Owners of small and medium pools with flat floors want leaves, grit and sand off the floor without a pump hose or a mains cable in the water. The product is a cordless robot that vacuums the pool floor: it is dropped in, finds its own way about for one charge, and is then hauled out by its rope, emptied and rinsed by hand.

It works in chlorinated water under full sun, on tiles or on vinyl liner with folds. It must settle the right way up by itself, turn away from walls, show a light while it runs, and sound an alarm and stop when out of the water. Children are near it, so fingers must be kept from its moving parts. It uses our existing 12.6 V, 1 A charger with a 5.5 × 2.1 mm barrel plug. It competes at the low end of the market, so cost matters more than a planned route.

| Target | Value |
|---|---|
| Yearly volume | 30,000 |
| Factory cost | at most €60 |
| Size | at most 370 mm across, 280 mm high |
| Mass, dry | at most 3.6 kg |
| Power | 30 W |
| Run time | 1.5 h |
| Floor cleaned on one charge | 40 m² |
| Depth and sealing | 2 m, IP68 |
| Dirt held | at least 1 L |
| Grit held back | from 0.2 mm |
| Liner folds passed | 6 mm high |
| Lift by the rope, full of water | 100 N |
| Lift by any other part that invites a hand | 60 N |
| Draining when lifted out | nine tenths within 15 s |
| Openings to moving pump parts, robot closed | at most 6 mm |

# The design

**Decisions**

1. **Energy and trapped water set the loads.** 30 W for 1.5 h is 45 Wh. A pack of six 18650 cells gives 11.1 V × 5 Ah = 55.5 Wh. Lifted out, 3.2 kg of robot holds an estimated 3.6 L of water: 6.8 kg, or 67 N. The 100 N on the rope therefore leaves half as much again for a jerk.

2. **The pump also drives the robot.** Driven wheels need gearmotors and more shaft seals at 2 m. They also grip poorly: the robot weighs about 4.5 N under water, so at a friction of 0.2 on algae they pull 0.9 N. Instead, one propeller draws water up through the tray and throws it out sideways. At an estimated 50 L/min through a 34.9 × 16.2 mm nozzle (565 mm²), the jet runs at 1.5 m/s and pushes with 1.2 N. With a drag coefficient of about 0.95, that balances the drag of a 0.035 m² front at about 0.27 m/s, or 16 m/min.

3. **Walls are sensed by the water.** Reversing the propeller would only suck at the jet's mouth, which gives hardly any thrust. A servo with a bump sensor adds a seal, wires and cost. The €60 decides for a passive head that swivels on the dome, turned by the propeller's swirl.
   - A vane on the head leans back in the flow, and its pawl hangs on one of two posts on the dome.
   - At a wall the flow stops, a float rights the vane with about 2 N mm, and the head runs half a turn to the other post.
   - Swirl gives an estimated 57 mN m against 27 of friction.

4. **Out straight, back in an arc.** A robot that only shuttles cleans one strip. The front and rear wheels stand 1 mm higher than the side wheels, and the high jet rocks the robot onto whichever end leads, so each end steers one way of travel. A post sets each end fork at −2°, 0° or +3°. At 3° the radius is 131 mm / tan 3° = 2.5 m.

5. **A 330 mm tray is enough.** About 420 cm² of free plan × 46 mm is 1.9 L; ramps, inlets and keel leave about 1.6 L. At 370 mm it would gain a quarter in plan, but also drag and tool size.
   - Two 110 × 15 mm inlets, staggered, sweep 164 mm.
   - Silicone flaps keep the dirt in, and a 180 µm mesh lies flat above.
   - The floor rides 8 mm up, with 40° ramps front and rear for folds.
   - Two umbrella valves, shut by suction, drain it.

6. **A keel is there to make it sink upright.** The dry pod and the head make the flooded robot top-heavy. Two stainless bars of 90 × 20 × 10 mm, 137 g each, lie on the tray's floor. The mass limit has room for them.

7. **One dry pod holds everything electrical.** A 114 × 3.5 mm O-ring is squeezed radially from 3.5 to 2.7 mm (23%), so the lid's screws carry none of its force. Two lip seals close the 5 mm shaft. The motor gives 0.07 N m at 3,000 rpm, or 22 W; the other 8 W leave through thermal paste and the lid's tower into the pumped water, about 20 K above it at 0.4 W/K.

8. **The rope pulls off-centre.** Its rail on the head is 56 mm from the axis.
   - With the rope at the rail's middle, the two nearer head screws take 88 N each: 100 × 85 / 48.4 / 2.
   - The nearest clip takes at most 42 N. With a 4 mm lever on a 25.6 × 1.6 mm strip, that is 15 MPa; acetal yields at about 60.
   - A brim-full robot weighs 67 N, and though the rope is the way to lift it, hands will take the vane too. The 6 mm pin then sees 67 × 54 mm, or 171 MPa, against about 205 for annealed 316.
   - With a rim 5.6 mm high, the vane's 10.4 mm neck would see about 45 MPa at the hub, which is close for ASA. So the rim is 10 mm high over the neck's lowest 20 mm: 67 × 60 mm on a section modulus of 159 mm³, with the direct pull, is about 26 MPa. The added 0.25 cm³ lies so near the pivot that it takes less than 0.01 N mm from the float.
   - The notches of the float's bayonet lie beside the neck and opposite it. At the top they would leave 3.9 mm of ring, and about 110 MPa; whole, the ring sees about 30 MPa there.

9. **Fingers.** Bars only on the side of the propeller's outlet that faces the mouth would leave an 11 mm passage round past the last one, and with the top off, the throat alone would leave an 8 mm ring gap under the propeller.
   - So 26 bars stand all round the outlet, with gaps of 2π × 31.1 / 26 − 2.6 = 4.9 mm.
   - The head retainer's 59 mm bore just lets the 57 mm propeller through at assembly, and leaves 29.5 − 24.3 = 5.2 mm round the motor's tower, or about 6.2 mm with all play in the swivel and screw holes.
   - The water keeps about 1,000 mm² between the bars and 880 mm² round the tower, against 565 mm² in the nozzle.

**Making, at 30,000 a year**

All our rigid plastic parts are injection moulded, since the volume pays for tools and the shapes carry many functions.

- White ASA for tray, head, vane and float, for sun. The tray needs four slides for the clip lugs; the head cover needs one for the mouth and one for the vane's boss.
- Clear PC for the dome, so that the lamps show; V0 grades for pod cup, lid and battery cradle.
- Glass-filled PP for propeller, forks and filter frame, which is moulded over the mesh. PP for wheels.
- Acetal for clips, axles, limit posts, slip ring and head retainer, which flex or rub.
- Silicone flaps, foam and mesh are die-cut; drain valves and socket cap are pressed in silicone.
- Keel bars are sawn and drilled; flap bars are stamped.

**Bought**

- 755-size brushed motor with thermal cut-out; 3S2P pack with protection board and thermistor
- M12 latching switch with boot; M8 charge socket; M8 relief vent, which opens at 0.3 bar
- Lip seals, O-rings, PTFE thrust washer, stainless screws and pins

**Wiring**

- All wires stay inside the pod's cup and end in keyed plugs on one board. None crosses a joint or goes to the lid.
- The lamps sit on the board, under lenses in the clear lid.
- Two stainless electrodes under the pod tell wet from dry; a buzzer calls the owner.
- A 4 A slow fuse covers a stall of 10 to 13 A.

**Assembly and service**

1. Fit seals, vent and O-ring to the pod lid.
2. Fit switch, socket, cap and electrodes to the cup, then pack, cradle, motor and board. Plug in the leads.
3. Lower the lid, screw it to motor and cup, fit the propeller.
4. Weld the float, turn it into the vane, pin the vane to the head cover and screw on the head floor.
5. Put slip ring and head on the dome, and washer and retainer beneath; screw the pod under the dome.
6. Fit keel, valves, flaps, wheels and limit posts to the tray.
7. Lay in the filter, set the top on, and fit the clips.

To empty it, the owner opens four clips and lifts off the top. Two ribs under the dome stop it from seating a quarter turn out. The limit posts pull out by hand.

**Check against the brief**

| Target | Verdict |
|---|---|
| 30,000 a year | Met for moulding: at about a minute a shot, the tray's tool runs 500 h a year. Assembly has still to be timed |
| €60 | Not costed: parts, tools and assembly must be quoted; one motor, passive reversing and one board serve it |
| 370 × 280 mm | Met: 330 mm across, 245 mm with the vane upright |
| 3.6 kg | Met: 3.2 kg |
| 30 W, 1.5 h | Met on a full new pack: 55.5 Wh / 31 W, with lamps, is 1.8 h |
| 40 m² | To be tested: 1,440 m of travel × 164 mm covers it almost six times, but the path isn't planned |
| IP68 at 2 m | To be tested |
| 1 L of dirt | Met: about 1.6 L |
| 0.2 mm grit | To be tested: the mesh is 180 µm, but its frame seats without a gasket, and needs one if grit passes |
| 6 mm folds | To be tested: 7 mm are left under the leading edge when rocked forward, but the undriven wheels must climb the fold on momentum |
| Rope, 100 N | To be tested: the figures above cover the clips, and the head screws with the rope at the rail's middle. A pull at an end rib, the ribs and the retainer must be worked out; the rope itself isn't in the model yet |
| Other lift, 60 N | To be tested: the ring round the float is slim. Under a brim-full robot of 67 N, the estimates are 30 MPa at its top and 26 MPa in the vane's neck; the ring's 3.9 mm at the notch opposite the neck must be worked out |
| Draining in 15 s | To be tested: estimated 12 s |
| 6 mm openings | Met: 4.9 mm between the bars, all round the outlet, with the robot closed. With the top off, which the limit doesn't cover, about 6.2 mm is left under the propeller. The jet, so far only estimated, must be measured with the bars and the retainer in |
| Settles upright, turns away from walls | To be tested, once the centres of weight and buoyancy are worked out |
| Existing charger | Met: 5.5 × 2.1 mm socket, pack charged at 12.6 V |
| Chlorinated water, full sun | Not shown: ASA suits the sun, but the PC, PP and acetal need UV-stabilised grades, and the acetal and NBR a soak in pool water |
| Light, alarm, stop when dry | Hardware provided; to be tested with its firmware |

**Weak spots still open**

- The pawl needs an estimated 0.5 N of jet to hold. A clogged mesh on a nearly flat pack can fall below that, so the cut-off voltage must be set from the jet measured that way.
- If friction, swirl and post height are all at their worst, the pawl can stick, so the first mouldings go into a tank. If it sticks there, the posts must be lowered.
- The swivel is unsealed and lets sand through. If that wears it, the slip ring must get a lip.

design.py (build123d, millimetres) builds the pieces and their assembly, and ends with product, the parts list, where each made piece names the folder of its shop programs. Its other words: bodies: what moves as one, the first standing still; joins: how the copies of a body hold; joints: a tree, each at 0 in the pose drawn; after: joints that move first; holds_by: the pair that keeps a setting, or hand, or load; stops: copies that meet at the end of a range; rolls: how it runs on the floor; cables: drawn only; order: each copy with the way it comes from, and how far; show: about six seconds of the product at work; comes_out: pulls right out; along: threaded on before the wire is fixed; bends: pressed aside as the other moves; limbs: a latch, tab or flap that bends as part of its piece; yearly: how many are made in a year; spec: the ratings, loads, sizes and flows of such a product; drives: what moves each axis. Part 1 of 2:

FILE: design.py
"""Cordless saucer pool cleaner: a propeller draws water through a dirt tray and a mesh, and a swivel head throws it out as the jet that drives the robot."""
from math import asin, acos, atan2, cos, degrees, hypot, radians, sin, sqrt, tan

from build123d import *


DRAFT = 1.0
FINE_DRAFT = 0.6  # ribs, bosses and bores
PLAY = 0.2  # a side, in moulded running fits

# Screws for plastics: shank, pilot hole, clearance hole, boss
MEDIUM, LARGE = 2.9, 3.9
PILOT = {MEDIUM: 2.4, LARGE: 3.3}
CLEAR = {MEDIUM: 3.2, LARGE: 4.3}
BOSS = {MEDIUM: 7.0, LARGE: 9.0}

# Tray
RADIUS = 165
WALL = 3.5  # tray and dome
RIB = 2.4
FLOOR_Z, BAND_Z, RIM_Z = 8, 51, 58
FLOOR_R, BILGE_R, BOWL_LEAN = 128, 22, 13
RAMP_R, RAMP_ANGLE, RAMP_HALF = 121, 40, 89  # front and rear ramps ride over folds in the liner
POCKET_AT, POCKET_R, POCKET_FLARE = 131, 32, 20
COLLAR_R, COLLAR_VENT_W, COLLAR_VENT_H = 58.2, 5, 1.5  # notches let the air round the pod out, under the filter
TONGUE_R, TONGUE_H, TONGUE_ARC = RADIUS - WALL - 0.8, 2.5, 33
GUIDE_AT, GUIDE_L, GUIDE_HALF = 157.3, 3.5, 18.6  # ribs beside each clip
INLET_AT, INLET_W, INLET_L, INLET_Z = (83.5, 27), 15, 110, 26
FLAP_T, FLAP_W, FLAP_L, FLAP_LIFT = 1, 29, 118, 45
FLAP_SCREW_X, FLAP_SCREW_PITCH, FLAP_EDGE = 71.5, 44, 6
FLAP_COLLAR_D, BAR_Z = 5, INLET_Z + 0.8 * FLAP_T  # the bar seats on collars, and squeezes the flap by a fifth
BAR_W, BAR_L, BAR_T = 10, 102, 1.2
DRAIN_AT, DRAIN_D, DRAIN_Z, DRAIN_SLOTS = (71, -59), 44, 14, ((4.5, 7.5), (9, 12), (13.5, 16.5))  # raised, so that sand stays in
VALVE_D, VALVE_T, VALVE_STEM_D, VALVE_BARB = 36, 0.8, 4, 0.7
INDEX_AT, INDEX_D = 107.5, 4.5  # pegs that locate the filter
BALLAST_L, BALLAST_W, BALLAST_T, BALLAST_AT, BALLAST_PITCH = 90, 20, 10, 79, 60  # a keel: flooded, the robot is otherwise top-heavy and sinks on its back
BALLAST_HOLE = 7.5

# Wheels
END_WHEEL_AT, SIDE_WHEEL_AT = 131, 135
WHEEL_D, WHEEL_W, WHEEL_RING_R, SPOKES = 45, 15, 16, 5
AXLE_Z, AXLE_HEAD_D = WHEEL_D / 2, 13
AXLE_D, AXLE_NECK_D, AXLE_BARB, AXLE_TIP, AXLE_BORE, AXLE_SLIT = 8.2, 7, 0.6, 3, 3.2, 13
FORK_GAP, FORK_LEG_T, FORK_LEG_W, FORK_R, FORK_PLATE_T = 17.8, 3.6, 24, 18.5, 3
AXLE_HALF = FORK_GAP / 2 + FORK_LEG_T - 0.1
# The end wheels stand higher than the side wheels. The jet, high on the head, rocks the robot onto whichever leads, so that each end steers one way of travel.
ROCK = 1
FORK_TOP, STEM_D, STEM_TOP = RIM_Z - WALL - ROCK - 0.5, 9, 64.2
SOCKET_D, SOCKET_TOP = 22, 70
ROOF_SLOT_R, ROOF_SLOT_W, ROOF_SLOT_ARC = 16, 4, 30  # arc slots beside the sockets flood the dome's gallery
STEER, TAIL_R, TAIL_ANGLE, PEG_R, PEG_D = 15, 27, 32, 22.5, 4  # swing of an end fork without its post
# Marks A, B and C: the angle of the tray's hole, and how far the fork is turned when its own hole lies under it. Arcs of 3.8 m, straight, and 2.5 m radius.
SETTINGS = {"A": (-22, -2), "B": (0, 0), "C": (22, 3)}
FITTED = ("B", "C")  # front and rear: straight out, and back in an arc
SET_R, SET_D, SET_SHANK_D, SET_FLANGE_D, SET_HANDLE = 21, 4, 5, 6.8, 12  # the barbs pass freely through the shank's hole in the tray
SET_SLIT, SET_BARB, SET_TIP = 1.8, 0.4, 2.4  # about 8 N pulls the post out

# Clips
CLIP_AT, CLIP_Z, CLIP_W, CLIP_T, CLIP_HUB_R = 160, 41, 25.6, 1.6, 4
CLIP_PIN_D, CLIP_PIN_L, LUG_T, CLIP_SWING = 4, 36, 3.2, 200
CLIP_GAP, CLIP_SEAT_R, LUG_HOLE_D = CLIP_W + 0.8, 161.8, CLIP_PIN_D - 0.05
RECESS_BACK, RECESS_Z, BEAD_R, BEAD_Z, BARB = 143, 61, 158.4, 63, 0.6
BARB_ANGLE, CLIP_LIP = 35, 3  # a fingertip behind the lip opens the clip with about 14 N

# Dome
DOME_R, DOME_ARC_CENTRE, DOME_ARC_R = 164.6, (-47.5, -183), 324.5
DECK_R, DECK_Z, DECK_BORE_R = 76, 112.5, 44
GROOVE_W, GROOVE_DEPTH, GROOVE_FROM = 7.5, 2, 81
POST_AT, POST_D, POST_TOP = 94, 9, 129
AIR_HOLE_AT, AIR_HOLE_D = 105.5, 2.5  # in each groove, at the top of the gallery outside the fence
FENCE_R, FENCE_T, NOTCH_AT, NOTCH_HALF = 152, 2.5, 135, 23
SCALLOP_AT, SCALLOP_R, SCALLOP_FLARE, SCALLOP_CORNER = 125, 24, 25, 16
POD_SCREW_R = 80
KEY_RIB_L, KEY_RIB_GAP, KEY_RIB_DROP = 8, 1.5, 6  # two ribs pass inside the side wheels' sockets, and land on the end wheels' if the top is turned by a quarter

# Filter
FRAME_T, FRAME_W, MESH_T, SPOKE_W, FRAME_BORE_R = 3.5, 9, 0.5, 6, 58
FRAME_OUT, MESH_LAP = 3.5, 4.5
FILTER_TOP = RIM_Z + FRAME_T

# Pod
POD_WALL, POD_Z, POD_R, POD_UPPER_R, POD_FLANGE_R, POD_TOP = 3, 10, 56.5, 60.5, 66, 91
POD_FLOOR, LID_TOP = POD_Z + POD_WALL, POD_TOP + POD_WALL
# The O-ring is squeezed radially, by 23 %, between the lid's spigot and the cup's bore, so the screws carry none of its force.
RING_BORE, RING_CORD, RING_Z, RING_GAP, RING_ROOM = 114, 3.5, 87, 2.7, 4.8
RING_SEAT_R, RING_BORE_R = 57.5, 57.5 + RING_GAP
LID_SCREW_R, LID_SCREWS, KEY_D, KEY_H = 68.5, 8, 3.5, 9
SHELF_X, SHELF_Z, SHELF_AT = 31.3, 21, 44  # open steps in the cup's foot keep the switch and the charge socket off the pool floor
SHELF_TOP = SHELF_Z + POD_WALL
SWITCH_BUSH_D, SWITCH_W, SOCKET_BUSH_D = 12, 14, 8  # M12 x 0.75 switch; M8 x 1 barrel socket for a 5.5 x 2.1 plug
CAP_BORE, CAP_Z, CAP_T, CAP_PLUG, CAP_SQUEEZE, CAP_FLAP_W, CAP_FLAP_L, TETHER_L = 15, 13.5, 2, 4.5, 0.2, 13, 24, 22
TETHER_Z = CAP_Z - 0.8 * CAP_T
ELECTRODE_X, ELECTRODE_Y = 6.5, -44.5  # their heads stand proud of the pod's floor
RELIEF_AT, RELIEF_ANGLE = 41, 157.5  # M8 x 1 vent for the gas of a failing cell
GLAND_WIDTH, GLAND_H, TAG_T = 2.6, 0.8, 0.5  # seats of O-rings with a 1 mm cord, on the diameter over the ring's bore
PACK_W, PACK_L, PACK_H, CELL_D, PACK_LEAD_Y = 56, 68, 37, 18.6, -20
PAD_L, PAD_W, PAD_T, PAD_Y, PAD_SQUEEZE = 36, 9, 2, 27, 0.6
CRADLE_WALL, CRADLE_Z, CRADLE_SCREW_AT = 2, 24.5, (20, 42)
CRADLE_TOP = POD_FLOOR + PACK_H + PAD_T - PAD_SQUEEZE + CRADLE_WALL
BOARD_T, BOARD_Z, BOARD_R, BOARD_FLAT, BOARD_BORE_R, BOARD_SCREW_AT = 1.6, 64, 52, 45, 22.5, (22, 27)
POWER_PIN_HOLE = 1.7
LAMP_AT, LAMP_ANGLE, LENS_R = 44, 67.5, 16
# A 755-size can motor. It loses 8 W, through the lid's close tower into the pumped water at 0.4 W/K; the cradle's roof shields the pack.
MOTOR_D, MOTOR_L, MOTOR_PILOT_D, MOTOR_PILOT_H, MOTOR_BOSS_H, MOTOR_SCREW_D, MOTOR_SCREW_PITCH = 42, 60, 17.5, 4.5, 3.5, 4, 29
MOTOR_KEY_AT, MOTOR_KEY_D, MOTOR_PAD_D, NEST_TOP = (0, -15), 4, 20, 62.5
MOTOR_TAIL = CRADLE_TOP + PAD_T - PAD_SQUEEZE + MOTOR_BOSS_H
MOTOR_Z = MOTOR_TAIL + MOTOR_L
MOTOR_SEAT, TOWER_GAP = MOTOR_Z + 7, 0.15  # the gap is filled with thermal paste, which is not drawn
SHAFT_D, SHAFT_END_D, SHAFT_LEAD, SHAFT_FLAT, SHAFT_THREAD, SHAFT_TOP = 5, 4, 15, 1.5, 3, 148.3  # flat and thread pass the seals' lips untouched
SEAL_D, SEAL_H, SEAL_Z, SEAL_PITCH = 12, 4, MOTOR_Z + MOTOR_PILOT_H + 0.8, 4.5
TOWER_TOP, NOSE_TOP = MOTOR_Z + POD_WALL, SEAL_Z + SEAL_PITCH + SEAL_H + 2
PROP_D, PROP_HUB_D, PROP_BELL_D, PROP_Z, PROP_SEAT, PROP_H, BLADES = 57, 9, 23, 128.5, 6.5, 14.5, 3
SHAFT_SHOULDER = PROP_Z + PROP_H + 0.1  # the nut seats here, on steel
BLADE_STATIONS, BLADE_ROOT, BLADE_TIP = (3.5, PROP_D / 2 + 1), 8, 34  # chords at hub and tip
BLADE_Z, BLADE_RISE, BLADE_T = 2, 6, 2  # about 50 L/min and a jet of 1.2 N at 30 W, with a clean mesh

# Swivel head
HEAD_WALL, HEAD_R, HEAD_Z, HEAD_TOP, CROWN_R = 2.2, 74.2, 116, 153, 230
WAIST_R, WAIST_Z, WAIST_LEAN, FAIRING_ANGLE = 54, 146, 8, 32
MOUTH_HALF, MOUTH_TOP, MOUTH_Y, MOUTH_LEAN, DIVIDER_X = 23.8, 151.7, -78.3, 12, -15
RAIL_R, RAIL_TOP, RAIL_ARC, SLOT_R, SLOT_W, SLOT_RIBS = 62, 145, 106, 52.5, 6.5, 5
DUCT_Z, DUCT_Y, PLATFORM_R = 125.3, -54, 58
NOZZLE_TOP = 141.5  # a sharp lip, where the jet breaks away from the flaring roof at 565 mm2
VOLUTE_CENTRE, VOLUTE_R, VOLUTE_T = (-3, 1), 40.5, 1.8
HEAD_SCREW_R, HEAD_SCREW_ANGLES = 51, (22, 158, 215, 325)
EYE_R, EYE_TOP, THROAT_R = PROP_D / 2 + 1.5, 139.5, 32.5
GUARD_BARS, GUARD_W, GUARD_TOP = 26, 2.6, 147.5  # all round, 5 mm gaps keep a child's finger from the blades
POCKET_VENTS, POCKET_VENT_D = ((37, 0), (43.6, 0)), 2  # let the air out of the floor's ring pockets
RETAINER_SCREW_R, RETAINER_BORE_R, RETAINER_R, RETAINER_T = 37.6, 29.5, 49, 3  # the bore lets the propeller through, but no finger past the motor's tower
THRUST_BORE, THRUST_T = 85, 0.5  # the pump lifts the head by 4 N against this washer
SLIP_T, SLIP_FLANGE, SLIP_R, SLIP_SPLIT = 1.6, 1.7, 48.5, 3
SPIGOT_R, SPIGOT_Z = DECK_BORE_R - SLIP_T - 0.6, DECK_Z - WALL - THRUST_T - 0.5

# Vane. Swirl turns the head anticlockwise, so turning and travel both lean the vane toward the mouth, and the pawl's trailing side hangs on a post.
# At a wall the float rights the vane, the pawl lets go, and the head runs half a turn to the other post.
VANE_Z, VANE_POSE, VANE_FORWARD, VANE_BACK = 128.5, 25, 60.7, 62.8  # either way it leans until it lies on the head
HUB_D, HUB_FROM, HUB_TO, PAWL_TO = 14, 72, 87.5, 96
PAWL_LIP, PAWL_BORE, PAWL_DROP = 1.5, 26, 10  # the shallow hollow is a ramp for the post's rim: its push offsets the friction that it causes, so the float can lift the pawl off
PIVOT_D, PIVOT_L, PIVOT_FROM, PIVOT_PLAY, BEARING_FROM, BEARING_R = 6, 32, 53, 0.3, 55.2, 6
PIVOT_NECK_D, PIVOT_CLIP_T, PIVOT_CLIP_AT = 4, 0.7, 54.3  # DIN 6799 size 4
VANE_T, VANE_RIM_W, VANE_RIM_H, VANE_HEAD_R, FLOAT_AT = 2.4, 2.4, 5.6, 33.5, (18, 82.5)
VANE_ROOT_H, VANE_ROOT_TO = 10, 20  # the rim is higher beside the hub, so that the neck carries a full robot
NECK_BACK = [((83.5, 0), 0), ((82.5, 32), 5), ((75.5, 63), 22), ((57, 93), 43)]  # points of the neck's edges, and the way that each faces
NECK_FRONT = [((37, 44.5), 248), ((60, 28.5), 222), ((70.5, 14), 209), ((75.5, 0), 197)]
FLOAT_D, FLOAT_FRONT = 48.8, 6
FLOAT_WALL, FLOAT_REAR = 3.5, 4  # trim the righting moment to 2 N mm, so that the pawl holds while the robot gathers way
TAB_R, TAB_ANGLE, TAB_ARC, TAB_T, BAYONET = 28, -48, 22, 1.8, 30  # the notches keep clear of the ring's top, where a hand pulls
DETENT_H, DETENT_W, DETENT_SLOT = 0.6, 2.6, 1.2
FLOAT_SEAM, FLOAT_LIP, FLOAT_FLANGE_R = VANE_T / 2 + 0.1, 1, FLOAT_D / 2 + 2.2


def slope(angle):
    return tan(radians(angle))


def polar(r, angle, centre=(0, 0)):
    return centre[0] + r * cos(radians(angle)), centre[1] + r * sin(radians(angle))


def corners(x, y):
    return [(x, y), (-x, y), (-x, -y), (x, -y)]


def outline(*points, on=Plane.XZ):
    """A face through points. [through, end] is an arc, and a third number rounds that corner."""
    with BuildSketch() as sketch:
        with BuildLine():
            last = points[0][:2]
            for point in (*points[1:], points[0]):
                if isinstance(point, list):
                    ThreePointArc(last, *point)
                    last = point[1]
                elif point[:2] != last:
                    Line(last, point[:2])
                    last = point[:2]
        make_face()
        for x, y, radius in (p for p in points if len(p) == 3):
            fillet(sketch.vertices().sort_by_distance((x, y, 0))[0], radius)
    face = sketch.face()
    return on * (face if face.normal_at().Z > 0 else -face)


def sector(inner, outer, middle, arc, on=Plane.XY):
    a, b = middle - arc / 2, middle + arc / 2
    return outline(polar(inner, a), polar(outer, a), [polar(outer, middle), polar(outer, b)], polar(inner, b), [polar(inner, middle), polar(inner, a)], on=on)


def level(z):
    return Plane.XY.offset(z)


def peg(d, start, end, draft=FINE_DRAFT):
    """A boss or core pin along z, of diameter d at its free end and thicker toward its start."""
    length = abs(end - start)
    base = Plane((0, 0, start), x_dir=(1, 0, 0), z_dir=(0, 0, end - start))
    return Solid.make_cone(d / 2 + length * slope(draft), d / 2, length, base) if draft else Solid.make_cylinder(d / 2, length, base)


def rod(d, start, end):
    return peg(d, start, end, 0)


def pilot(screw, mouth, bottom):
    """The core pin of a screw's hole; it has the pilot's size half way down."""
    return peg(PILOT[screw] - abs(bottom - mouth) * slope(FINE_DRAFT), mouth, bottom)


def drafted(face, height, angle=DRAFT):
    """A prism on a level face that narrows away from it by the draft, or widens if that is negative."""
    with BuildPart() as prism:
        extrude(face, height, dir=(0, 0, 1))
        base = Plane((0, 0, face.center().Z), z_dir=(0, 0, height))
        draft([f for f in prism.faces() if abs(f.normal_at().Z) < 0.5], base, angle)
    return prism.part


def plate(w, l, radius, at):
    with BuildSketch() as sketch:
        RectangleRounded(w, l, radius) if radius else Rectangle(w, l)
    return Pos(*at) * sketch.face()


ON_DIAGONALS = [Rot(0, 0, 45 + 90 * k) for k in range(4)]
ON_AXES = [Rot(0, 0, 90 * k) for k in range(4)]
BOTH_ENDS = [Rot(0, 0, 0), Rot(0, 0, 180)]
ALONG_X, ALONG_Y = Rot(0, 90, 0), Rot(-90, 0, 0)
SOCKET_PLACES = [end * at for at in (Pos(END_WHEEL_AT, 0), Pos(0, SIDE_WHEEL_AT)) for end in BOTH_ENDS]
FORK_RISES, FORK_TURNS = (ROCK, ROCK, 0, 0), (*(SETTINGS[mark][1] for mark in FITTED), 0, 0)
FORK_PLACES = [place * Pos(0, 0, rise) * Rot(0, 0, turn) for place, rise, turn in zip(SOCKET_PLACES, FORK_RISES, FORK_TURNS)]
POST_PLACES = [place * Rot(0, 0, SETTINGS[mark][0]) * Pos(-SET_R, 0, RIM_Z) for place, mark in zip(SOCKET_PLACES, FITTED)]
BALLAST_SCREWS = corners(BALLAST_PITCH / 2, BALLAST_AT)
FLAP_SCREWS = [(FLAP_SCREW_X, INLET_AT[1] + k * FLAP_SCREW_PITCH) for k in (-1, 0, 1)]
DRAIN_PLACES = [end * Pos(*DRAIN_AT) for end in BOTH_ENDS]
LID_SCREW_PLACES = [Rot(0, 0, (k + 0.5) * 360 / LID_SCREWS) * Pos(LID_SCREW_R, 0) for k in range(LID_SCREWS)]
KEY_PLACE = Pos(0, LID_SCREW_R)
RELIEF_PLACE = Pos(*polar(RELIEF_AT, RELIEF_ANGLE))
LAMPS = [polar(LAMP_AT, LAMP_ANGLE + turn) for turn in (0, 180)]
MOTOR_SCREWS = [(-MOTOR_SCREW_PITCH / 2, 0), (MOTOR_SCREW_PITCH / 2, 0)]
ELECTRODES = [(-ELECTRODE_X, ELECTRODE_Y), (ELECTRODE_X, ELECTRODE_Y)]
HEAD_SCREWS = [polar(HEAD_SCREW_R, angle) for angle in HEAD_SCREW_ANGLES]
RETAINER_SCREWS = [polar(RETAINER_SCREW_R, 45 + 90 * k) for k in range(4)]


# ---------------------------------------------------------------- tray

def tray_body(inset):
    """The bowl with its ramps, wheel pockets and collar; with an inset, the room inside it."""
    top = RIM_Z + inset
    bilge = (FLOOR_R, FLOOR_Z + BILGE_R)
    side = polar(BILGE_R - inset, -BOWL_LEAN, bilge)
    collar = COLLAR_R + inset
    ramp = RAMP_R - inset / sin(radians(RAMP_ANGLE))
    half, flare = POCKET_R + inset, POCKET_FLARE - inset
    lips = [polar(flare, angle, (POCKET_AT, POCKET_R + POCKET_FLARE)) for angle in (-60, -35)]
    mouth = polar(40, 55, lips[1])
    other = lambda p: (p[0], -p[1])
    with BuildPart() as ramps:
        revolve(outline((ramp - 1 / slope(RAMP_ANGLE), FLOOR_Z - 1), (RADIUS, FLOOR_Z - 1), (RADIUS, FLOOR_Z + (RADIUS - ramp) * slope(RAMP_ANGLE))), Axis.Z)
        add(drafted(plate(3 * RADIUS, 2 * (RAMP_HALF + inset), 0, (0, 0, 0)), RIM_Z, 3), mode=Mode.INTERSECT)
    pocket = outline((POCKET_AT, half), [(POCKET_AT - half, 0), (POCKET_AT, -half)], [other(lips[0]), other(lips[1])], other(mouth), mouth, lips[1], [lips[0], (POCKET_AT, half)], on=level(FLOOR_Z - 1))
    with BuildPart() as body:
        revolve(outline((collar + (RIM_Z - FLOOR_Z) * slope(DRAFT), FLOOR_Z + inset, 4 - inset), (FLOOR_R, FLOOR_Z + inset), [polar(BILGE_R - inset, -50, bilge), side],
                        (side[0] + (top - side[1]) * slope(BOWL_LEAN), top), (collar, top)), Axis.Z)
        add(ramps.part, mode=Mode.SUBTRACT)
        with Locations(*ON_AXES):
            add(drafted(pocket, RIM_Z - WALL + inset - FLOOR_Z + 1, 1.5), mode=Mode.SUBTRACT)
    return body.part


def roof_slot(way):
    with BuildSketch(level(RIM_Z - WALL)) as slot:
        SlotArc(CenterArc((0, 0), ROOF_SLOT_R, way - ROOF_SLOT_ARC / 2, ROOF_SLOT_ARC, mode=Mode.PRIVATE), ROOF_SLOT_W)
    return extrude(slot.sketch, WALL, dir=(0, 0, 1), mode=Mode.PRIVATE)


def collar_vent():
    return drafted(plate(3 * WALL, COLLAR_VENT_W, 0, (COLLAR_R + WALL / 2, 0, RIM_Z - COLLAR_VENT_H)), COLLAR_VENT_H, -3)


def clip_well():
    """The wall round the well behind a clip: it carries the filter's notched edge and shuts the dirt chamber there."""
    back, half = NOTCH_AT + FRAME_OUT, NOTCH_HALF - FRAME_OUT
    plan = lambda grow: plate(40, 2 * (half + grow), 1.5 + grow, (back - grow + 20, 0, RIM_Z))
    with BuildPart() as well:
        add(drafted(plan(RIB), FLOOR_Z - RIM_Z, -FINE_DRAFT))
        add(drafted(plan(0), FLOOR_Z - RIM_Z, FINE_DRAFT), mode=Mode.SUBTRACT)
    return well.part


def make_tray():
    roof = RIM_Z - WALL
    lug_reach, lug_r = 15, 4.4
    with BuildPart() as lug:
        add(drafted(plate(lug_reach, LUG_T, 0, (CLIP_AT + lug_r - lug_reach / 2, 0, RIM_Z)), CLIP_Z - lug_r - RIM_Z, FINE_DRAFT))
        fillet(lug.edges().filter_by(Axis.Y).group_by(Axis.Z)[0].sort_by(Axis.X)[-1], lug_r)
    with BuildPart() as room:
        add(tray_body(WALL))
        with Locations(*ON_DIAGONALS):
            add(clip_well(), mode=Mode.SUBTRACT)
    with BuildPart() as tray:
        add(tray_body(0))
        # rim with its turned-down band
        revolve(outline((RADIUS - 9, RIM_Z), (RADIUS, RIM_Z), (RADIUS - 0.15, BAND_Z, 0.6), (RADIUS - RIB - 0.15, BAND_Z), (RADIUS - RIB - 0.3, roof), (RADIUS - 9, roof)), Axis.Z)
        with Locations(*ON_DIAGONALS):
            add(drafted(plate(10, CLIP_GAP + 1, 0, (CLIP_SEAT_R + 5, 0, BAND_Z - 1)), 10), mode=Mode.SUBTRACT)
            with Locations((0, (CLIP_GAP + LUG_T) / 2), (0, -(CLIP_GAP + LUG_T) / 2)):
                add(lug.part)
            with Locations(Pos(CLIP_AT, 0, CLIP_Z) * ALONG_Y):
                Cylinder(LUG_HOLE_D / 2, CLIP_GAP + 3 * LUG_T, mode=Mode.SUBTRACT)
        add(room.part, mode=Mode.SUBTRACT)
        with Locations(*ON_DIAGONALS):
            add(collar_vent(), mode=Mode.SUBTRACT)
        # tongues and ribs that centre the dome
        with Locations(*ON_DIAGONALS), Locations((GUIDE_AT, GUIDE_HALF), (GUIDE_AT, -GUIDE_HALF)):
            add(drafted(plate(GUIDE_L, RIB, 0, (0, 0, RIM_Z)), TONGUE_H))
        extrude([sector(TONGUE_R - 2, TONGUE_R, 90 * k + side * 20.5, TONGUE_ARC, level(RIM_Z)) for k in range(4) for side in (1, -1)], TONGUE_H)
        # inlet chimneys with the bosses of their flaps
        with Locations(*BOTH_ENDS):
            add(drafted(plate(INLET_W + 2 * RIB, INLET_L + 2 * RIB, 3 + RIB, (*INLET_AT, INLET_Z)), FLOOR_Z + 1 - INLET_Z, -DRAFT))
            add(drafted(plate(INLET_W, INLET_L, 3, (*INLET_AT, INLET_Z)), FLOOR_Z - 1 - INLET_Z, -DRAFT), mode=Mode.SUBTRACT)
            with Locations(*FLAP_SCREWS):
                add(peg(BOSS[MEDIUM], FLOOR_Z + 1, INLET_Z))
                add(rod(FLAP_COLLAR_D, INLET_Z, BAR_Z))
                add(pilot(MEDIUM, BAR_Z, FLOOR_Z + WALL + 1), mode=Mode.SUBTRACT)
        # seats of the drain valves
        with Locations(*DRAIN_PLACES):
            add(peg(DRAIN_D + 2 * WALL, FLOOR_Z + 1, DRAIN_Z + WALL))
            add([peg(DRAIN_D, FLOOR_Z - 1, DRAIN_Z), rod(VALVE_STEM_D, FLOOR_Z, DRAIN_Z + WALL)], mode=Mode.SUBTRACT)
            add([extrude(sector(*slot, 120 * k, 100, level(DRAIN_Z)), WALL, mode=Mode.PRIVATE) for slot in DRAIN_SLOTS for k in range(3)], mode=Mode.SUBTRACT)
        with Locations((0, INDEX_AT), (0, -INDEX_AT)):
            add(peg(INDEX_D, RIM_Z - 1, SOCKET_TOP))
        with Locations(*BALLAST_SCREWS):
            add(peg(BOSS[MEDIUM], FLOOR_Z + 1, FLOOR_Z + WALL + BALLAST_T - 0.1))
            add(pilot(MEDIUM, FLOOR_Z + WALL + BALLAST_T, FLOOR_Z + WALL), mode=Mode.SUBTRACT)
        # wheel sockets, and the pegs that key the side forks and limit the steered ones
        for place, rise, swing in zip(SOCKET_PLACES, FORK_RISES, (STEER, STEER, 0.5, 0.5)):
            stop, ledge = TAIL_ANGLE + swing + degrees(asin(PEG_D / 2 / PEG_R)), STEM_TOP + rise - PLAY
            with Locations(place):
                add(peg(SOCKET_D, RIM_Z - 1, SOCKET_TOP))
                add(peg(SOCKET_D - 4.4, roof, ledge - 2), mode=Mode.SUBTRACT)
                add(peg(SOCKET_D - 7, SOCKET_TOP, ledge), mode=Mode.SUBTRACT)
                add(peg(STEM_D + 4.2, ledge - 1, FORK_TOP + rise))
                add(peg(STEM_D + 2 * PLAY, FORK_TOP + rise, ledge), mode=Mode.SUBTRACT)
                with Locations(polar(PEG_R, 180 - stop), polar(PEG_R, 180 + stop)):
                    add(peg(PEG_D, roof + 1, FORK_TOP + rise - FORK_PLATE_T + 0.5))
        with Locations(*SOCKET_PLACES[:2]):
            add(roof_slot(0), mode=Mode.SUBTRACT)
            with Locations(*(polar(-SET_R, angle) for angle, _ in SETTINGS.values())):
                add(rod(SET_SHANK_D + PLAY, roof, RIM_Z), mode=Mode.SUBTRACT)
        with Locations(*SOCKET_PLACES[2:]):
            add([roof_slot(90), roof_slot(-90)], mode=Mode.SUBTRACT)
    return tray.part


def make_ballast():
    with BuildPart() as weight:
        extrude(plate(BALLAST_L, BALLAST_W, 0, (0, 0, 0)), BALLAST_T)
        with GridLocations(BALLAST_PITCH, 0, 2, 1):
            Hole(BALLAST_HOLE / 2)
    return weight.part


def flap_strip(w, l, t, edge, hole):
    with BuildPart() as strip:
        extrude(plate(w, l, 3, (w / 2 - edge, 0, 0)), t)
        with GridLocations(0, FLAP_SCREW_PITCH, 1, len(FLAP_SCREWS)):
            Hole(hole / 2)
    return strip.part


def make_dirt_flap():
    return flap_strip(FLAP_W, FLAP_L, FLAP_T, FLAP_EDGE, FLAP_COLLAR_D + 0.3)


def make_flap_bar():
    return flap_strip(BAR_W, BAR_L, BAR_T, BAR_W / 2, CLEAR[MEDIUM])


def make_drain_valve():
    """An umbrella: suction shuts it, and out of the pool the weight of the water inside opens it."""
    stem, grip = VALVE_STEM_D / 2, WALL - 0.1
    with BuildPart() as valve:
        revolve(outline((0, -2), (stem + 0.5, -2), (stem + 2, -VALVE_T), (VALVE_D / 2, -VALVE_T), (VALVE_D / 2, 0), (stem, 0), (stem, grip), (stem + VALVE_BARB, grip),
                        (stem + VALVE_BARB, grip + 0.5), (stem - 0.7, grip + 3.5), (stem - 0.9, grip + 8), (0, grip + 8)), Axis.Z)
    return valve.part


def make_clip():
    back, hook, inner = CLIP_HUB_R - CLIP_T, BEAD_Z - CLIP_Z, BEAD_R - CLIP_AT - 0.1
    top, barb = hook + CLIP_T, inner - BARB / slope(BARB_ANGLE)
    shape = outline((CLIP_HUB_R, 0), (CLIP_HUB_R, hook - 2.5, 2), (1.2, top, 2), (inner - 2, top, 0.8), (inner - 2.6, top + CLIP_LIP, 0.5), (inner - 4.2, top + CLIP_LIP, 0.5), (inner - 3.6, hook + 0.3),
                    (barb - 1, hook - BARB), (barb, hook - BARB), (inner, hook), (0.4, hook), (back, hook - 3), (back, sqrt(CLIP_HUB_R**2 - back**2)), [(-CLIP_HUB_R, 0), (CLIP_HUB_R, 0)], on=Plane.XY)
    with BuildPart() as clip:
        add(drafted(shape, CLIP_W / 2, FINE_DRAFT))
        add(peg(CLIP_PIN_D + PLAY, CLIP_W / 2, 0), mode=Mode.SUBTRACT)
        mirror(about=Plane.XY)
    return clip.part


# ---------------------------------------------------------------- wheel units

def make_wheel():
    r, half, web, hub_r = WHEEL_D / 2, WHEEL_W / 2, 2.2, AXLE_D / 2 + PLAY + 2.4
    hub_half = FORK_GAP / 2 - 2 * PLAY
    with BuildPart() as wheel:
        # tread and inner ring, cored from the inboard side
        revolve(outline((WHEEL_RING_R + 0.2, half), (r - 0.3, half, 2), (r, 0), (r - 0.3, -half, 0.8), (r - 2.4, -half), (r - 2.6, half - web), (WHEEL_RING_R + 2, half - web),
                        (WHEEL_RING_R + 1.8, -half + 2), (WHEEL_RING_R + 0.2, -half + 2), (WHEEL_RING_R, 0)), Axis.Z)
        add(peg(2 * hub_r, 0, hub_half))
        add(peg(2 * hub_r, 0, -hub_half))
        with BuildSketch():
            with PolarLocations((hub_r + WHEEL_RING_R) / 2, SPOKES, start_angle=54):
                Rectangle(WHEEL_RING_R - hub_r + 2, 3)
        extrude(amount=2.5, both=True)
        add([peg(AXLE_D + 2 * PLAY, side * hub_half, 0) for side in (1, -1)], mode=Mode.SUBTRACT)
    return wheel.part


def make_fork():
    top = FORK_TOP - AXLE_Z
    under = top - FORK_PLATE_T
    half, face = FORK_LEG_W / 2, FORK_GAP / 2 + FORK_LEG_T
    with BuildPart() as leg:
        extrude(outline((half + 0.5, under), (-half - 0.5, under), (-half, 0), [(0, -half), (half, 0)]), -2 * face)
        # the leg thins toward its tip; its inner face stands at its nominal size at the axle, its outer face at the plate
        lean = slope(FINE_DRAFT)
        extrude(outline((FORK_GAP / 2 - lean * under, under), (face, under), (face - lean * 2 * under, -under), (FORK_GAP / 2 + lean * under, -under), on=Plane.YZ), FORK_LEG_W, both=True, mode=Mode.INTERSECT)
    with BuildPart() as rib:
        add(drafted(plate(2.2, 8, 0, (0, face, under)), -under, FINE_DRAFT))
        extrude(outline((face - 1, under), (face + 4, under), (face + 1.5, 10), (face - 1, 8.5), on=Plane.YZ), 2, both=True, mode=Mode.INTERSECT)
    with BuildPart() as fork:
        with BuildSketch(level(under)):
            Circle(FORK_R)
            add(sector(FORK_R / 2, TAIL_R, 180, 2 * TAIL_ANGLE))
            with Locations(*(polar(-SET_R, angle - turn) for angle, turn in SETTINGS.values())):
                Circle((SET_D + PLAY) / 2, mode=Mode.SUBTRACT)
        extrude(amount=FORK_PLATE_T)
        with Locations(*BOTH_ENDS):
            add([leg.part, rib.part])
        add(peg(STEM_D, top, STEM_TOP - AXLE_Z))
        add(pilot(LARGE, STEM_TOP - AXLE_Z, under), mode=Mode.SUBTRACT)
        with Locations(ALONG_Y):
            add([rod(AXLE_D + PLAY, 0, face + 1), rod(AXLE_NECK_D + PLAY, 0, -face - 1)], mode=Mode.SUBTRACT)
    return fork.part


def axle_slit():
    return drafted(plate(2, AXLE_HEAD_D - 2, 0, (0, 0, -AXLE_HALF - AXLE_TIP)), AXLE_SLIT)


def make_axle():
    r, tip, shoulder = AXLE_NECK_D / 2, -AXLE_HALF - AXLE_TIP, 0.3 - FORK_GAP / 2
    with BuildPart() as barb:
        revolve(outline((0, -AXLE_HALF), (r - 0.05, -AXLE_HALF), (r - 0.05, -AXLE_HALF - 0.6), (r - 1, tip), (0, tip)), Axis.Z)
    with BuildPart() as axle:
        revolve(outline((0, AXLE_HALF + 2), (AXLE_HEAD_D / 2, AXLE_HALF + 2, 0.6), (AXLE_HEAD_D / 2, AXLE_HALF), (AXLE_D / 2, AXLE_HALF), (AXLE_D / 2, shoulder + 0.6), (r, shoulder),
                        (r, -AXLE_HALF), (0, -AXLE_HALF)), Axis.Z)
        # each barb is a round of the neck's size set outward, so that the pair closes to the fork's hole
        with Locations((AXLE_BARB, 0), (-AXLE_BARB, 0)):
            add(barb.part)
        add(peg(AXLE_BORE, tip, AXLE_HALF), mode=Mode.SUBTRACT)
        add(axle_slit(), mode=Mode.SUBTRACT)
    return axle.part


def make_limit_post():
    """A split pin along y, with a flat grip; its barbs spring out under the fork's tail."""
    r, reach = SET_D / 2, RIM_Z - FORK_TOP - ROCK + FORK_PLATE_T + 0.1
    tip = -reach - SET_TIP
    with BuildPart() as barb:
        revolve(outline((0, -reach), (r - SET_BARB, -reach), (r - 0.05, -reach - 0.4), (r - 0.05, -reach - 0.7), (r - 0.7, tip), (0, tip), on=Plane.XY), Axis.Y)
    with BuildPart() as post:
        revolve(outline((0, -reach - 0.4), (r, -reach - 0.4), (r, -WALL), (SET_SHANK_D / 2, 0.5 - WALL), (SET_SHANK_D / 2, 0), (SET_FLANGE_D / 2, 0), (SET_FLANGE_D / 2, 1.5), (0, 1.6), on=Plane.XY), Axis.Y)
        with Locations((SET_BARB, 0), (-SET_BARB, 0)):
            add(barb.part)
        extrude(plate(SET_FLANGE_D - 0.8, SET_HANDLE - 1, 0.8, (0, (SET_HANDLE + 1) / 2, 0)), RIB / 2, both=True)
        with BuildSketch():
            with Locations((0, tip)):
                SlotOverall(2 * (-tip - 0.6), SET_SLIT, rotation=90)
        extrude(amount=SET_SHANK_D, both=True, mode=Mode.SUBTRACT)
    return post.part


# ---------------------------------------------------------------- filter

def scalloped(grow, z):
    """The line on which the dome's inner fence meets the filter: round the wheel sockets and behind the clips."""
    r, notch = SCALLOP_R - grow, NOTCH_AT + grow
    start = polar(r, 90 + SCALLOP_FLARE, (SCALLOP_AT, 0))
    end = polar(60, SCALLOP_FLARE, start)
    with BuildSketch() as sketch:
        Circle(FENCE_R + grow)
        with Locations(*ON_AXES):
            add(outline(start, [(SCALLOP_AT - r, 0), (start[0], -start[1])], (end[0], -end[1]), end, on=Plane.XY), mode=Mode.SUBTRACT)
        fillet([v for v in sketch.vertices() if hypot(v.X, v.Y) > FENCE_R + grow - 0.01 and abs(v.Y) > 1], SCALLOP_CORNER + grow)
        with Locations(*ON_DIAGONALS):
            add(plate(40, 2 * (NOTCH_HALF - grow), max(5 - grow, 1), (notch + 20, 0, 0)), mode=Mode.SUBTRACT)
    return Pos(0, 0, z) * sketch.face()


def make_filter_mesh():
    with BuildPart() as mesh:
        extrude(scalloped(FRAME_OUT - FRAME_W + MESH_LAP, 0), MESH_T)
        Hole(FRAME_BORE_R + FRAME_W - MESH_LAP)
    return mesh.part


def make_filter_frame():
    with BuildSketch() as windows:
        add(scalloped(FRAME_OUT - FRAME_W, 0))
        Circle(FRAME_BORE_R + FRAME_W, mode=Mode.SUBTRACT)
        with PolarLocations(0, 4, angular_range=180):
            Rectangle(2 * RADIUS, SPOKE_W, mode=Mode.SUBTRACT)
    with BuildPart() as frame:
        extrude(scalloped(FRAME_OUT, 0), FRAME_T)
        # forks that straddle the tray's index pegs
        with BuildSketch():
            with Locations(*BOTH_ENDS), Locations((0, INDEX_AT - 2)):
                RectangleRounded(INDEX_D + 8, 12, 1.5)
                with Locations((0, 4.2)):
                    SlotOverall(10, INDEX_D + 0.6, rotation=90, mode=Mode.SUBTRACT)
        extrude(amount=FRAME_T)
        extrude(windows.sketch, FRAME_T, mode=Mode.SUBTRACT)
        Hole(FRAME_BORE_R)
        add(make_filter_mesh(), mode=Mode.SUBTRACT)
    return frame.part


# ---------------------------------------------------------------- dome

def dome_body(inset):
    on_arc = lambda r: (r, DOME_ARC_CENTRE[1] + sqrt((DOME_ARC_R - inset) ** 2 - (r - DOME_ARC_CENTRE[0]) ** 2))
    base = RIM_Z - inset
    with BuildPart() as body:
        revolve(outline((0, base), (DOME_R - inset, base), (*on_arc(DOME_R - inset - 0.15), max(3.5 - inset, 0.5)), [on_arc(120), on_arc(DECK_R + inset)],
                        (DECK_R + inset - 0.3, DECK_Z - inset), (0, DECK_Z - inset)), Axis.Z)
    return body.part


def dome_hollows(inset):
    """The four grooves and the four clip recesses; with an inset, what they take from the room inside."""
    half = CLIP_GAP / 2 + inset
    back = RECESS_BACK + CLIP_GAP / 2
    with BuildPart() as grooves:
        with Locations(*ON_AXES):
            add(drafted(plate(100, GROOVE_W + 2 * inset, 0, (GROOVE_FROM - inset + 51, 0, RIM_Z - 1)), 62, -DRAFT))
        add(dome_body(GROOVE_DEPTH + inset), mode=Mode.SUBTRACT)
    recess = drafted(outline((back, half), [(back - half, 0), (back, -half)], (RADIUS + 5, -half), (RADIUS + 5, half), on=level(RECESS_Z - 1.2 * inset)), 30, -DRAFT)
    return [*grooves.solids(), *(place * recess for place in ON_DIAGONALS)]


def make_dome():
    with BuildPart() as fence:
        add(drafted(scalloped(FENCE_T / 2, FILTER_TOP), 48, -FINE_DRAFT))
        add(drafted(scalloped(-FENCE_T / 2, FILTER_TOP), 48, FINE_DRAFT), mode=Mode.SUBTRACT)
    with BuildPart() as room:
        add(dome_body(WALL))
        add(dome_hollows(WALL), mode=Mode.SUBTRACT)
        add(fence.part, mode=Mode.SUBTRACT)
        with Locations(*ON_DIAGONALS), Locations((POD_SCREW_R, 0)):
            add(peg(BOSS[LARGE], HEAD_Z, LID_TOP), mode=Mode.SUBTRACT)
        # the ribs that key the top to the tray, so that the jet points along the wheels' track
        with Locations(*BOTH_ENDS), Locations((0, SIDE_WHEEL_AT - SOCKET_D / 2 - KEY_RIB_GAP - KEY_RIB_L / 2)):
            add(drafted(plate(RIB, KEY_RIB_L, 0, (0, 0, SOCKET_TOP - KEY_RIB_DROP)), 30, -FINE_DRAFT), mode=Mode.SUBTRACT)
    with BuildPart() as bead:
        extrude(outline((BEAD_R - 0.5, RECESS_Z), (CLIP_SEAT_R, RECESS_Z), (CLIP_AT + 0.1, BEAD_Z), (BEAD_R, BEAD_Z)), CLIP_GAP / 2 + 1, both=True)
    with BuildPart() as dome:
        add(dome_body(0))
        add(dome_hollows(0), mode=Mode.SUBTRACT)
        # the two posts that catch the vane's pawl
        with Locations((0, POST_AT), (0, -POST_AT)):
            add(peg(POST_D, 100, POST_TOP))
            add(peg(POST_D - 4.6, 99, POST_TOP - RIB), mode=Mode.SUBTRACT)
        add(room.part, mode=Mode.SUBTRACT)
        with Locations(*ON_DIAGONALS):
            add(bead.part)
            add(drafted(plate(10, CLIP_GAP - 0.2, 0, (CLIP_SEAT_R + 5, 0, RIM_Z - 1)), RECESS_Z - RIM_Z + 1), mode=Mode.SUBTRACT)
            with Locations((POD_SCREW_R, 0)):
                add(pilot(LARGE, LID_TOP, LID_TOP + 17.5), mode=Mode.SUBTRACT)
        Hole(DECK_BORE_R)
        with PolarLocations(AIR_HOLE_AT, 4):
            Hole(AIR_HOLE_D / 2)
    return dome.part


# ---------------------------------------------------------------- swivel head

def crown(inset):
    r, centre = CROWN_R - inset, (0, HEAD_TOP - CROWN_R)
    edge = polar(r, 65, centre)
    with BuildPart() as cap:
        revolve(outline((0, HEAD_Z - inset), (edge[0], HEAD_Z - inset), edge, [polar(r, 80, centre), (0, HEAD_TOP - inset)]), Axis.Z)
    return cap.part


def head_body(inset):
    """Skirt, waist with its fairing toward the mouth, and rope rail; with an inset, the room inside."""
    base = HEAD_Z - inset
    r = WAIST_R + (WAIST_Z - base) * slope(WAIST_LEAN) - inset
    flank = polar(r, -FAIRING_ANGLE)
    tail = (flank[0] - (HEAD_R + 10 + flank[1]) * slope(FAIRING_ANGLE), -HEAD_R - 10)
    with BuildPart() as waist:
        add(drafted(outline(flank, [(0, r), (-flank[0], flank[1])], (-tail[0], tail[1]), tail, on=level(base)), 42, WAIST_LEAN))
        add(crown(inset), mode=Mode.INTERSECT)
        if not inset:
            fillet(waist.faces().sort_by(Axis.Z)[-1].edges().filter_by(lambda e: e.center().Y > -HEAD_R), 2.5)
        add(peg(2 * (HEAD_R - inset - 1.2), base - 1, HEAD_TOP + 1), mode=Mode.INTERSECT)
    ends = polar(100, 90 - RAIL_ARC / 2, (0, inset / sin(radians(RAIL_ARC / 2)) - 3))
    with BuildPart() as rail:
        revolve(outline((45, HEAD_Z + 1 - 2 * inset), (70.5 - inset, HEAD_Z + 1 - 2 * inset), (70.3 - inset, 119 - inset), [(65.5 - inset, 130 - inset / 3), (RAIL_R - inset, RAIL_TOP - inset)], (45, RAIL_TOP + 1.5 - inset)), Axis.Z)
        add(drafted(outline((0, ends[1] - polar(100, 90 - RAIL_ARC / 2)[1]), ends, (ends[0], 100), (-ends[0], 100), (-ends[0], ends[1]), on=level(HEAD_Z - 5)), 40, 4), mode=Mode.INTERSECT)
    with BuildPart() as body:
        revolve(outline((0, base), (HEAD_R - inset, base), (HEAD_R - inset - 0.1, 118.3 - inset / 2), [(62 - 0.75 * inset, 128 - 0.65 * inset), (53.8 - inset, 143 - inset / 3)], (0, 143 - inset / 3)), Axis.Z)
        add([waist.part, rail.part])
    return body.part


def volute(grow):
    """The scroll round the propeller; it opens anticlockwise into the duct."""
    r, right, left, end = VOLUTE_R + grow, MOUTH_HALF - 2.6 + grow, DIVIDER_X + 1.2 - grow, DUCT_Y - grow
    away = (left - VOLUTE_CENTRE[0], end - VOLUTE_CENTRE[1])
    touch = degrees(atan2(away[1], away[0]) - acos(r / hypot(*away)))
    tongue = (right, VOLUTE_CENTRE[1] - sqrt(r**2 - (right - VOLUTE_CENTRE[0]) ** 2))
    return outline((left, end), (right, end), tongue, [polar(r, 90, VOLUTE_CENTRE), polar(r, touch, VOLUTE_CENTRE)], on=level(DUCT_Z))


def duct(left, right):
    """A passage of the mouth, as its slide forms it: the nozzle under its lip, then the flare."""
    front, lip, spread = MOUTH_Y - 2, DUCT_Y - RIB, 0.3
    section = lambda y, grow, top: outline((left + spread - grow, DUCT_Z - grow), (right - spread + grow, DUCT_Z - grow), (right - spread + grow, top), (left + spread - grow, top), on=Plane.XZ.offset(-y))
    with BuildPart() as passage:
        loft([section(DUCT_Y + 0.5, 0, NOZZLE_TOP), section(lip, 0.03, NOZZLE_TOP + 0.05)], ruled=True)
        loft([section(lip, 0.03, 144.9), section(front, spread, MOUTH_TOP)], ruled=True)
    return passage.part


DUCTS = [(DIVIDER_X + 1, MOUTH_HALF - 2.3), (2.3 - MOUTH_HALF, DIVIDER_X - 1)]  # the jet, and the vent of the skirt
SILL_Z = DUCT_Z - HEAD_WALL
SLOT_Z, SLOT_ARC = RAIL_TOP - 4.5, RAIL_ARC - 16


def rail_slot():
    return drafted(sector(SLOT_R, SLOT_R + SLOT_W, 90, SLOT_ARC, level(SLOT_Z)), 12, -DRAFT)


def pivot_bore():
    return Pos(0, 0, VANE_Z) * ALONG_X * peg(PIVOT_D + PIVOT_PLAY, HUB_FROM, BEARING_FROM - 0.2)


def bearing_window():
    """Clears the vane's boss, and vents the outer ring pocket of the head's floor."""
    return drafted(plate(10, 2 * BEARING_R + 2, 0, (PIVOT_FROM + 4, 0, VANE_Z - BEARING_R - 1)), 5, -3)

def make_head_cover():
    lip = MOUTH_Y + (MOUTH_TOP - SILL_Z) * slope(MOUTH_LEAN)
    boss_end = HUB_FROM - 2 * PLAY
    with BuildPart() as mouth:
        extrude(outline((-47, SILL_Z), (MOUTH_Y, SILL_Z), (lip, MOUTH_TOP, 0.8), (lip + 6, MOUTH_TOP, 3), (-59, 147.8, 20), (-47, 145), on=Plane.YZ), MOUTH_HALF + 1, both=True)
        add(drafted(plate(2 * MOUTH_HALF, 60, 0, (0, -60, SILL_Z)), 32), mode=Mode.INTERSECT)
    with BuildPart() as scroll:
        add(drafted(volute(VOLUTE_T), 30, -FINE_DRAFT))
        add(drafted(plate(2 * MOUTH_HALF - 1, 30, 0, (0, DUCT_Y - 15, SILL_Z)), 32, -FINE_DRAFT))
        add(drafted(volute(0), 30, FINE_DRAFT), mode=Mode.SUBTRACT)
        add(rod(2 * PLATFORM_R + 0.6, HEAD_Z, DUCT_Z), mode=Mode.SUBTRACT)
    with BuildPart() as bearing:
        add(drafted(plate(20, 2 * BEARING_R, 0, (BEARING_FROM + 10, 0, VANE_Z)), 20, -FINE_DRAFT))
        add(Pos(0, 0, VANE_Z) * ALONG_X * rod(2 * BEARING_R, BEARING_FROM, BEARING_FROM + 20))
    with BuildPart() as room:
        add(head_body(HEAD_WALL))
        add(scroll.part, mode=Mode.SUBTRACT)
        with Locations(*HEAD_SCREWS):
            add(peg(BOSS[MEDIUM] - 0.6, HEAD_TOP, DUCT_Z), mode=Mode.SUBTRACT)
        # inner wall of the rail's slot, and the ribs that the tow rope is tied round
        add(drafted(sector(SLOT_R - 2.2, SLOT_R - 0.3, 90, SLOT_ARC + 4, level(SLOT_Z - 7)), 20, -FINE_DRAFT), mode=Mode.SUBTRACT)
        with PolarLocations(SLOT_R + 6, SLOT_RIBS, start_angle=90 - SLOT_ARC / 3, angular_range=SLOT_ARC * SLOT_RIBS / (SLOT_RIBS + 1)):
            add(drafted(plate(14, 1.9, 0, (0, 0, RAIL_TOP + 1)), SLOT_Z - 6 - RAIL_TOP, FINE_DRAFT), mode=Mode.SUBTRACT)
        # the vane's boss runs on inside, and two ribs tie it to the scroll
        add(bearing.part, mode=Mode.SUBTRACT)
        with Locations((0, BEARING_R), (0, -BEARING_R)):
            add(drafted(plate(24, 1.6, 0, (VOLUTE_CENTRE[0] + VOLUTE_R + 12.2, 0, DUCT_Z)), 30, -FINE_DRAFT), mode=Mode.SUBTRACT)
    with BuildPart() as cover:
        add([Pos(0, 0, VANE_Z) * ALONG_X * peg(HUB_D, 50, boss_end), head_body(0), mouth.part])
        add(room.part, mode=Mode.SUBTRACT)
        add([pivot_bore(), rail_slot(), *(duct(*sides) for sides in DUCTS)], mode=Mode.SUBTRACT)
        with Locations(*HEAD_SCREWS):
            add(pilot(MEDIUM, DUCT_Z, DUCT_Z + 18), mode=Mode.SUBTRACT)
    return cover.part


def make_head_floor():
    under, bearing = DUCT_Z - HEAD_WALL, DECK_Z + SLIP_FLANGE
    skirt = HEAD_R - HEAD_WALL - 0.4
    with BuildPart() as floor:
        revolve(outline((EYE_R, EYE_TOP), (EYE_R + 2.2, EYE_TOP), (EYE_R + 2.4, DUCT_Z), (PLATFORM_R - 0.3, DUCT_Z, 0.8), (PLATFORM_R, HEAD_Z),
                        (skirt - 2, HEAD_Z), (skirt - 2, HEAD_Z + 0.9), (skirt - 0.2, HEAD_Z + 0.9), (skirt, HEAD_Z), (HEAD_R + 0.4, HEAD_Z), (HEAD_R + 0.4, bearing), (PLATFORM_R - 2, bearing), (PLATFORM_R - 2.2, under),
                        (SLIP_R - 1.3, under), (SLIP_R - 1.5, bearing), (SLIP_R - 3, bearing), (SLIP_R - 3.2, under),  # thrust rib
                        (SPIGOT_R + 0.15, under), (SPIGOT_R, SPIGOT_Z + 0.5), (SPIGOT_R - 0.5, SPIGOT_Z), (SPIGOT_R - 1.9, SPIGOT_Z), (SPIGOT_R - 2.1, under),
                        (THROAT_R + 2.1, under), (THROAT_R + 1.9, SPIGOT_Z), (THROAT_R + 0.2, SPIGOT_Z), (THROAT_R, under - 0.6), (EYE_R + 0.2, DUCT_Z + 0.5)), Axis.Z)
        with PolarLocations(EYE_R + 1.1, GUARD_BARS):
            add(drafted(plate(2, GUARD_W, 0, (0, 0, EYE_TOP)), GUARD_TOP - EYE_TOP, FINE_DRAFT))
        add(bearing_window(), mode=Mode.SUBTRACT)
        with Locations(*POCKET_VENTS):
            add(rod(POCKET_VENT_D, under, DUCT_Z), mode=Mode.SUBTRACT)
        with Locations(*RETAINER_SCREWS):
            add(peg(BOSS[MEDIUM] - 0.6, under + 1, SPIGOT_Z))
            add(pilot(MEDIUM, SPIGOT_Z, under), mode=Mode.SUBTRACT)
        with Locations(*HEAD_SCREWS):
            add(rod(CLEAR[MEDIUM], under, DUCT_Z), mode=Mode.SUBTRACT)
    return floor.part


def make_slip_ring():
    bore = DECK_BORE_R - SLIP_T
    with BuildPart() as ring:
        revolve(outline((bore, 0.2 - WALL), (DECK_BORE_R - 0.4, 0.2 - WALL), (DECK_BORE_R - 0.05, 0.7 - WALL), (DECK_BORE_R - 0.05, 0), (SLIP_R, 0), (SLIP_R, SLIP_FLANGE), (bore + 0.5, SLIP_FLANGE), (bore, SLIP_FLANGE - 0.5)), Axis.Z)
        extrude(plate(10, SLIP_SPLIT, 0, (-bore, 0, 0)), WALL, both=True, mode=Mode.SUBTRACT)  # split, so that it springs to the dome's bore
    return ring.part


def make_head_retainer():
    with BuildPart() as ring:
        revolve(outline((RETAINER_BORE_R, 0), (RETAINER_BORE_R, -RETAINER_T, 1.5), (RETAINER_R, -RETAINER_T, 0.8), (RETAINER_R, 0)), Axis.Z)
        with Locations(*RETAINER_SCREWS):
            Hole(CLEAR[MEDIUM] / 2)
    return ring.part


# ---------------------------------------------------------------- vane

def vane_outline(inset):
    """The round head on its swept neck; with an inset, the web inside its rim."""
    leave, join = 66, 262  # where the neck's two edges meet the head
    r, tangent = VANE_HEAD_R - inset, lambda angle: polar(1, angle + 90)
    back, front = ([polar(-inset, facing, at) for at, facing in edge] for edge in (NECK_BACK, NECK_FRONT))
    with BuildSketch() as sketch:
        with BuildLine():
            Spline(*back, polar(r, leave, FLOAT_AT), tangents=[tangent(NECK_BACK[0][1]), tangent(leave)])
            CenterArc(FLOAT_AT, r, leave, join - leave)
            Spline(polar(r, join, FLOAT_AT), *front, tangents=[tangent(join), tangent(NECK_FRONT[-1][1])])
            Line(front[-1], back[0])
        make_face()
    return sketch.face()


def make_vane():
    hole, heel = FLOAT_D / 2 + PLAY + 0.1, NECK_BACK[0][0][0]
    notch, notch_arc = TAB_ANGLE + BAYONET, TAB_ARC + 4
    root, free = TAB_ANGLE - TAB_ARC / 2 + 1, notch - notch_arc / 2
    ridge = outline((-DETENT_W / 2, VANE_T / 2), (DETENT_W / 2, VANE_T / 2), (0, VANE_T / 2 + DETENT_H), on=Plane.YZ.offset(hole + 0.8))
    with BuildSketch() as web:
        add(vane_outline(VANE_RIM_W))
        Rectangle(2 * PAWL_TO, HUB_D + 2, mode=Mode.SUBTRACT)
    with BuildPart() as vane:
        extrude(vane_outline(0), VANE_ROOT_H / 2, both=True)
        for side in (1, -1):
            extrude(plate(4 * PAWL_TO, 2 * PAWL_TO, 0, (0, VANE_ROOT_TO + PAWL_TO, side * VANE_RIM_H / 2)), VANE_ROOT_H, dir=(0, 0, side), mode=Mode.SUBTRACT)
            extrude(Pos(0, 0, side * VANE_T / 2) * web.face(), VANE_RIM_H, dir=(0, 0, side), mode=Mode.SUBTRACT)
        # hub, blended to the neck; its end is cut to a hollow half round, the pawl
        extrude(outline((heel - 2, 0), (heel + 3.5, 0), (heel + 3.5, HUB_D / 2 - 0.7), [(heel + 1, HUB_D / 2 + 0.6), (heel - 0.1, HUB_D / 2 + 4)], (heel - 2, HUB_D / 2 + 4), on=Plane.XY), VANE_RIM_H / 2, both=True)
        with Locations(ALONG_X):
            add(rod(HUB_D, HUB_FROM, PAWL_TO))
            add([rod(PIVOT_D - 0.05, HUB_FROM, PIVOT_FROM + PIVOT_L), Pos(0, -PAWL_DROP) * peg(PAWL_BORE, PAWL_TO, HUB_TO)], mode=Mode.SUBTRACT)
        extrude(outline((HUB_TO, PAWL_LIP), (PAWL_TO + 1, PAWL_LIP + 0.1), (PAWL_TO + 1, -HUB_D), (HUB_TO, -HUB_D), on=Plane.XY), HUB_D, both=True, mode=Mode.SUBTRACT)
        # bayonet for the float: notches, stop ribs, and a detent on a springy tongue beside each notch
        with Locations(FLOAT_AT):
            Hole(hole)
            with Locations(*BOTH_ENDS):
                add(extrude(sector(FLOAT_D / 2 - 1, TAB_R + 0.4 + DETENT_SLOT, notch, notch_arc), VANE_T, both=True, mode=Mode.PRIVATE), mode=Mode.SUBTRACT)
                add(extrude(sector(TAB_R + 0.4, TAB_R + 0.4 + DETENT_SLOT, (root + notch) / 2, notch - root), VANE_T, both=True, mode=Mode.PRIVATE), mode=Mode.SUBTRACT)
                add(extrude(sector(FLOAT_D / 2 + 0.6, VANE_HEAD_R - 1, TAB_ANGLE - TAB_ARC / 2 - 2.2, 4), VANE_RIM_H / 2 + 0.6, mode=Mode.PRIVATE))
                add(extrude(ridge, TAB_R - hole - 0.8, mode=Mode.PRIVATE), rotation=(0, 0, free - 3.1))
    return vane.part


def make_float_cap():
    r, top = FLOAT_D / 2, FLOAT_FRONT
    with BuildPart() as cap:
        revolve(outline((0, top), (r - 0.1, top, 1.2), (r, FLOAT_SEAM), (r - 1.8, FLOAT_SEAM), (r - 1.8, top - FLOAT_WALL), (0, top - FLOAT_WALL)), Axis.Z)
        extrude([sector(r - 0.5, TAB_R, TAB_ANGLE + turn, TAB_ARC, level(FLOAT_SEAM)) for turn in (0, 180)], TAB_T)
    return cap.part


def make_float_back():
    r, low, flange = FLOAT_D / 2, -FLOAT_REAR, FLOAT_FLANGE_R
    with BuildPart() as back:
        revolve(outline((0, low), (r - 0.1, low, 0.8), (r, -FLOAT_SEAM - 1.5), (flange, -FLOAT_SEAM - 1.5), (flange, -FLOAT_SEAM), (r + 0.05, -FLOAT_SEAM), (r, FLOAT_SEAM), (r - 1.95, FLOAT_SEAM),
                        (r - 2.1, FLOAT_SEAM + FLOAT_LIP), (r - FLOAT_WALL + 0.05, FLOAT_SEAM + FLOAT_LIP), (r - FLOAT_WALL - 0.05, low + FLOAT_WALL), (0, low + FLOAT_WALL)), Axis.Z)
        # the flange is relieved where the vane's tongues spring down
        extrude([sector(r + 0.05, flange + 1, TAB_ANGLE - 5 + turn, TAB_ARC + BAYONET - 4, level(-FLOAT_SEAM)) for turn in (0, 180)], -1.5, mode=Mode.SUBTRACT)
    return back.part


def make_float_core():
    with BuildPart() as core:
        add(rod(FLOAT_D - 2 * FLOAT_WALL - 0.8, 0, FLOAT_FRONT + FLOAT_REAR - 2 * FLOAT_WALL))
    return core.part


# ---------------------------------------------------------------- pod

def cup_body(inset):
    """The cup with the two steps in its foot; with an inset, the room inside, up to the O-ring's bore and its lead-in."""
    step, ledge, foot = FILTER_TOP + inset, RING_Z - RING_ROOM / 2, POD_Z + inset
    lower = [(0, foot), (POD_R - inset, foot, 4 - inset), (POD_R - inset + 0.9, step), (POD_UPPER_R - inset - 0.2, step)]
    if inset:
        upper = [(RING_SEAT_R + 0.2, ledge), (RING_BORE_R - 0.02, ledge), (RING_BORE_R + 0.02, POD_TOP - 2), (RING_BORE_R + 0.9, POD_TOP)]
    else:
        upper = [(POD_UPPER_R + 0.2, ledge - POD_WALL), (RING_BORE_R + POD_WALL, ledge - POD_WALL), (RING_BORE_R + POD_WALL + 0.1, POD_TOP - POD_WALL), (POD_FLANGE_R - 0.1, POD_TOP - POD_WALL), (POD_FLANGE_R, POD_TOP)]
    x, shelf = SHELF_X - inset, SHELF_Z + inset
    with BuildPart() as body:
        revolve(outline(*lower, *upper, (0, POD_TOP)), Axis.Z)
        extrude([outline((side * x, POD_Z - 1), (side * RADIUS, POD_Z - 1), (side * RADIUS, shelf), (side * (x + 0.25), shelf, 1)) for side in (1, -1)], POD_FLANGE_R, both=True, mode=Mode.SUBTRACT)
    return body.part
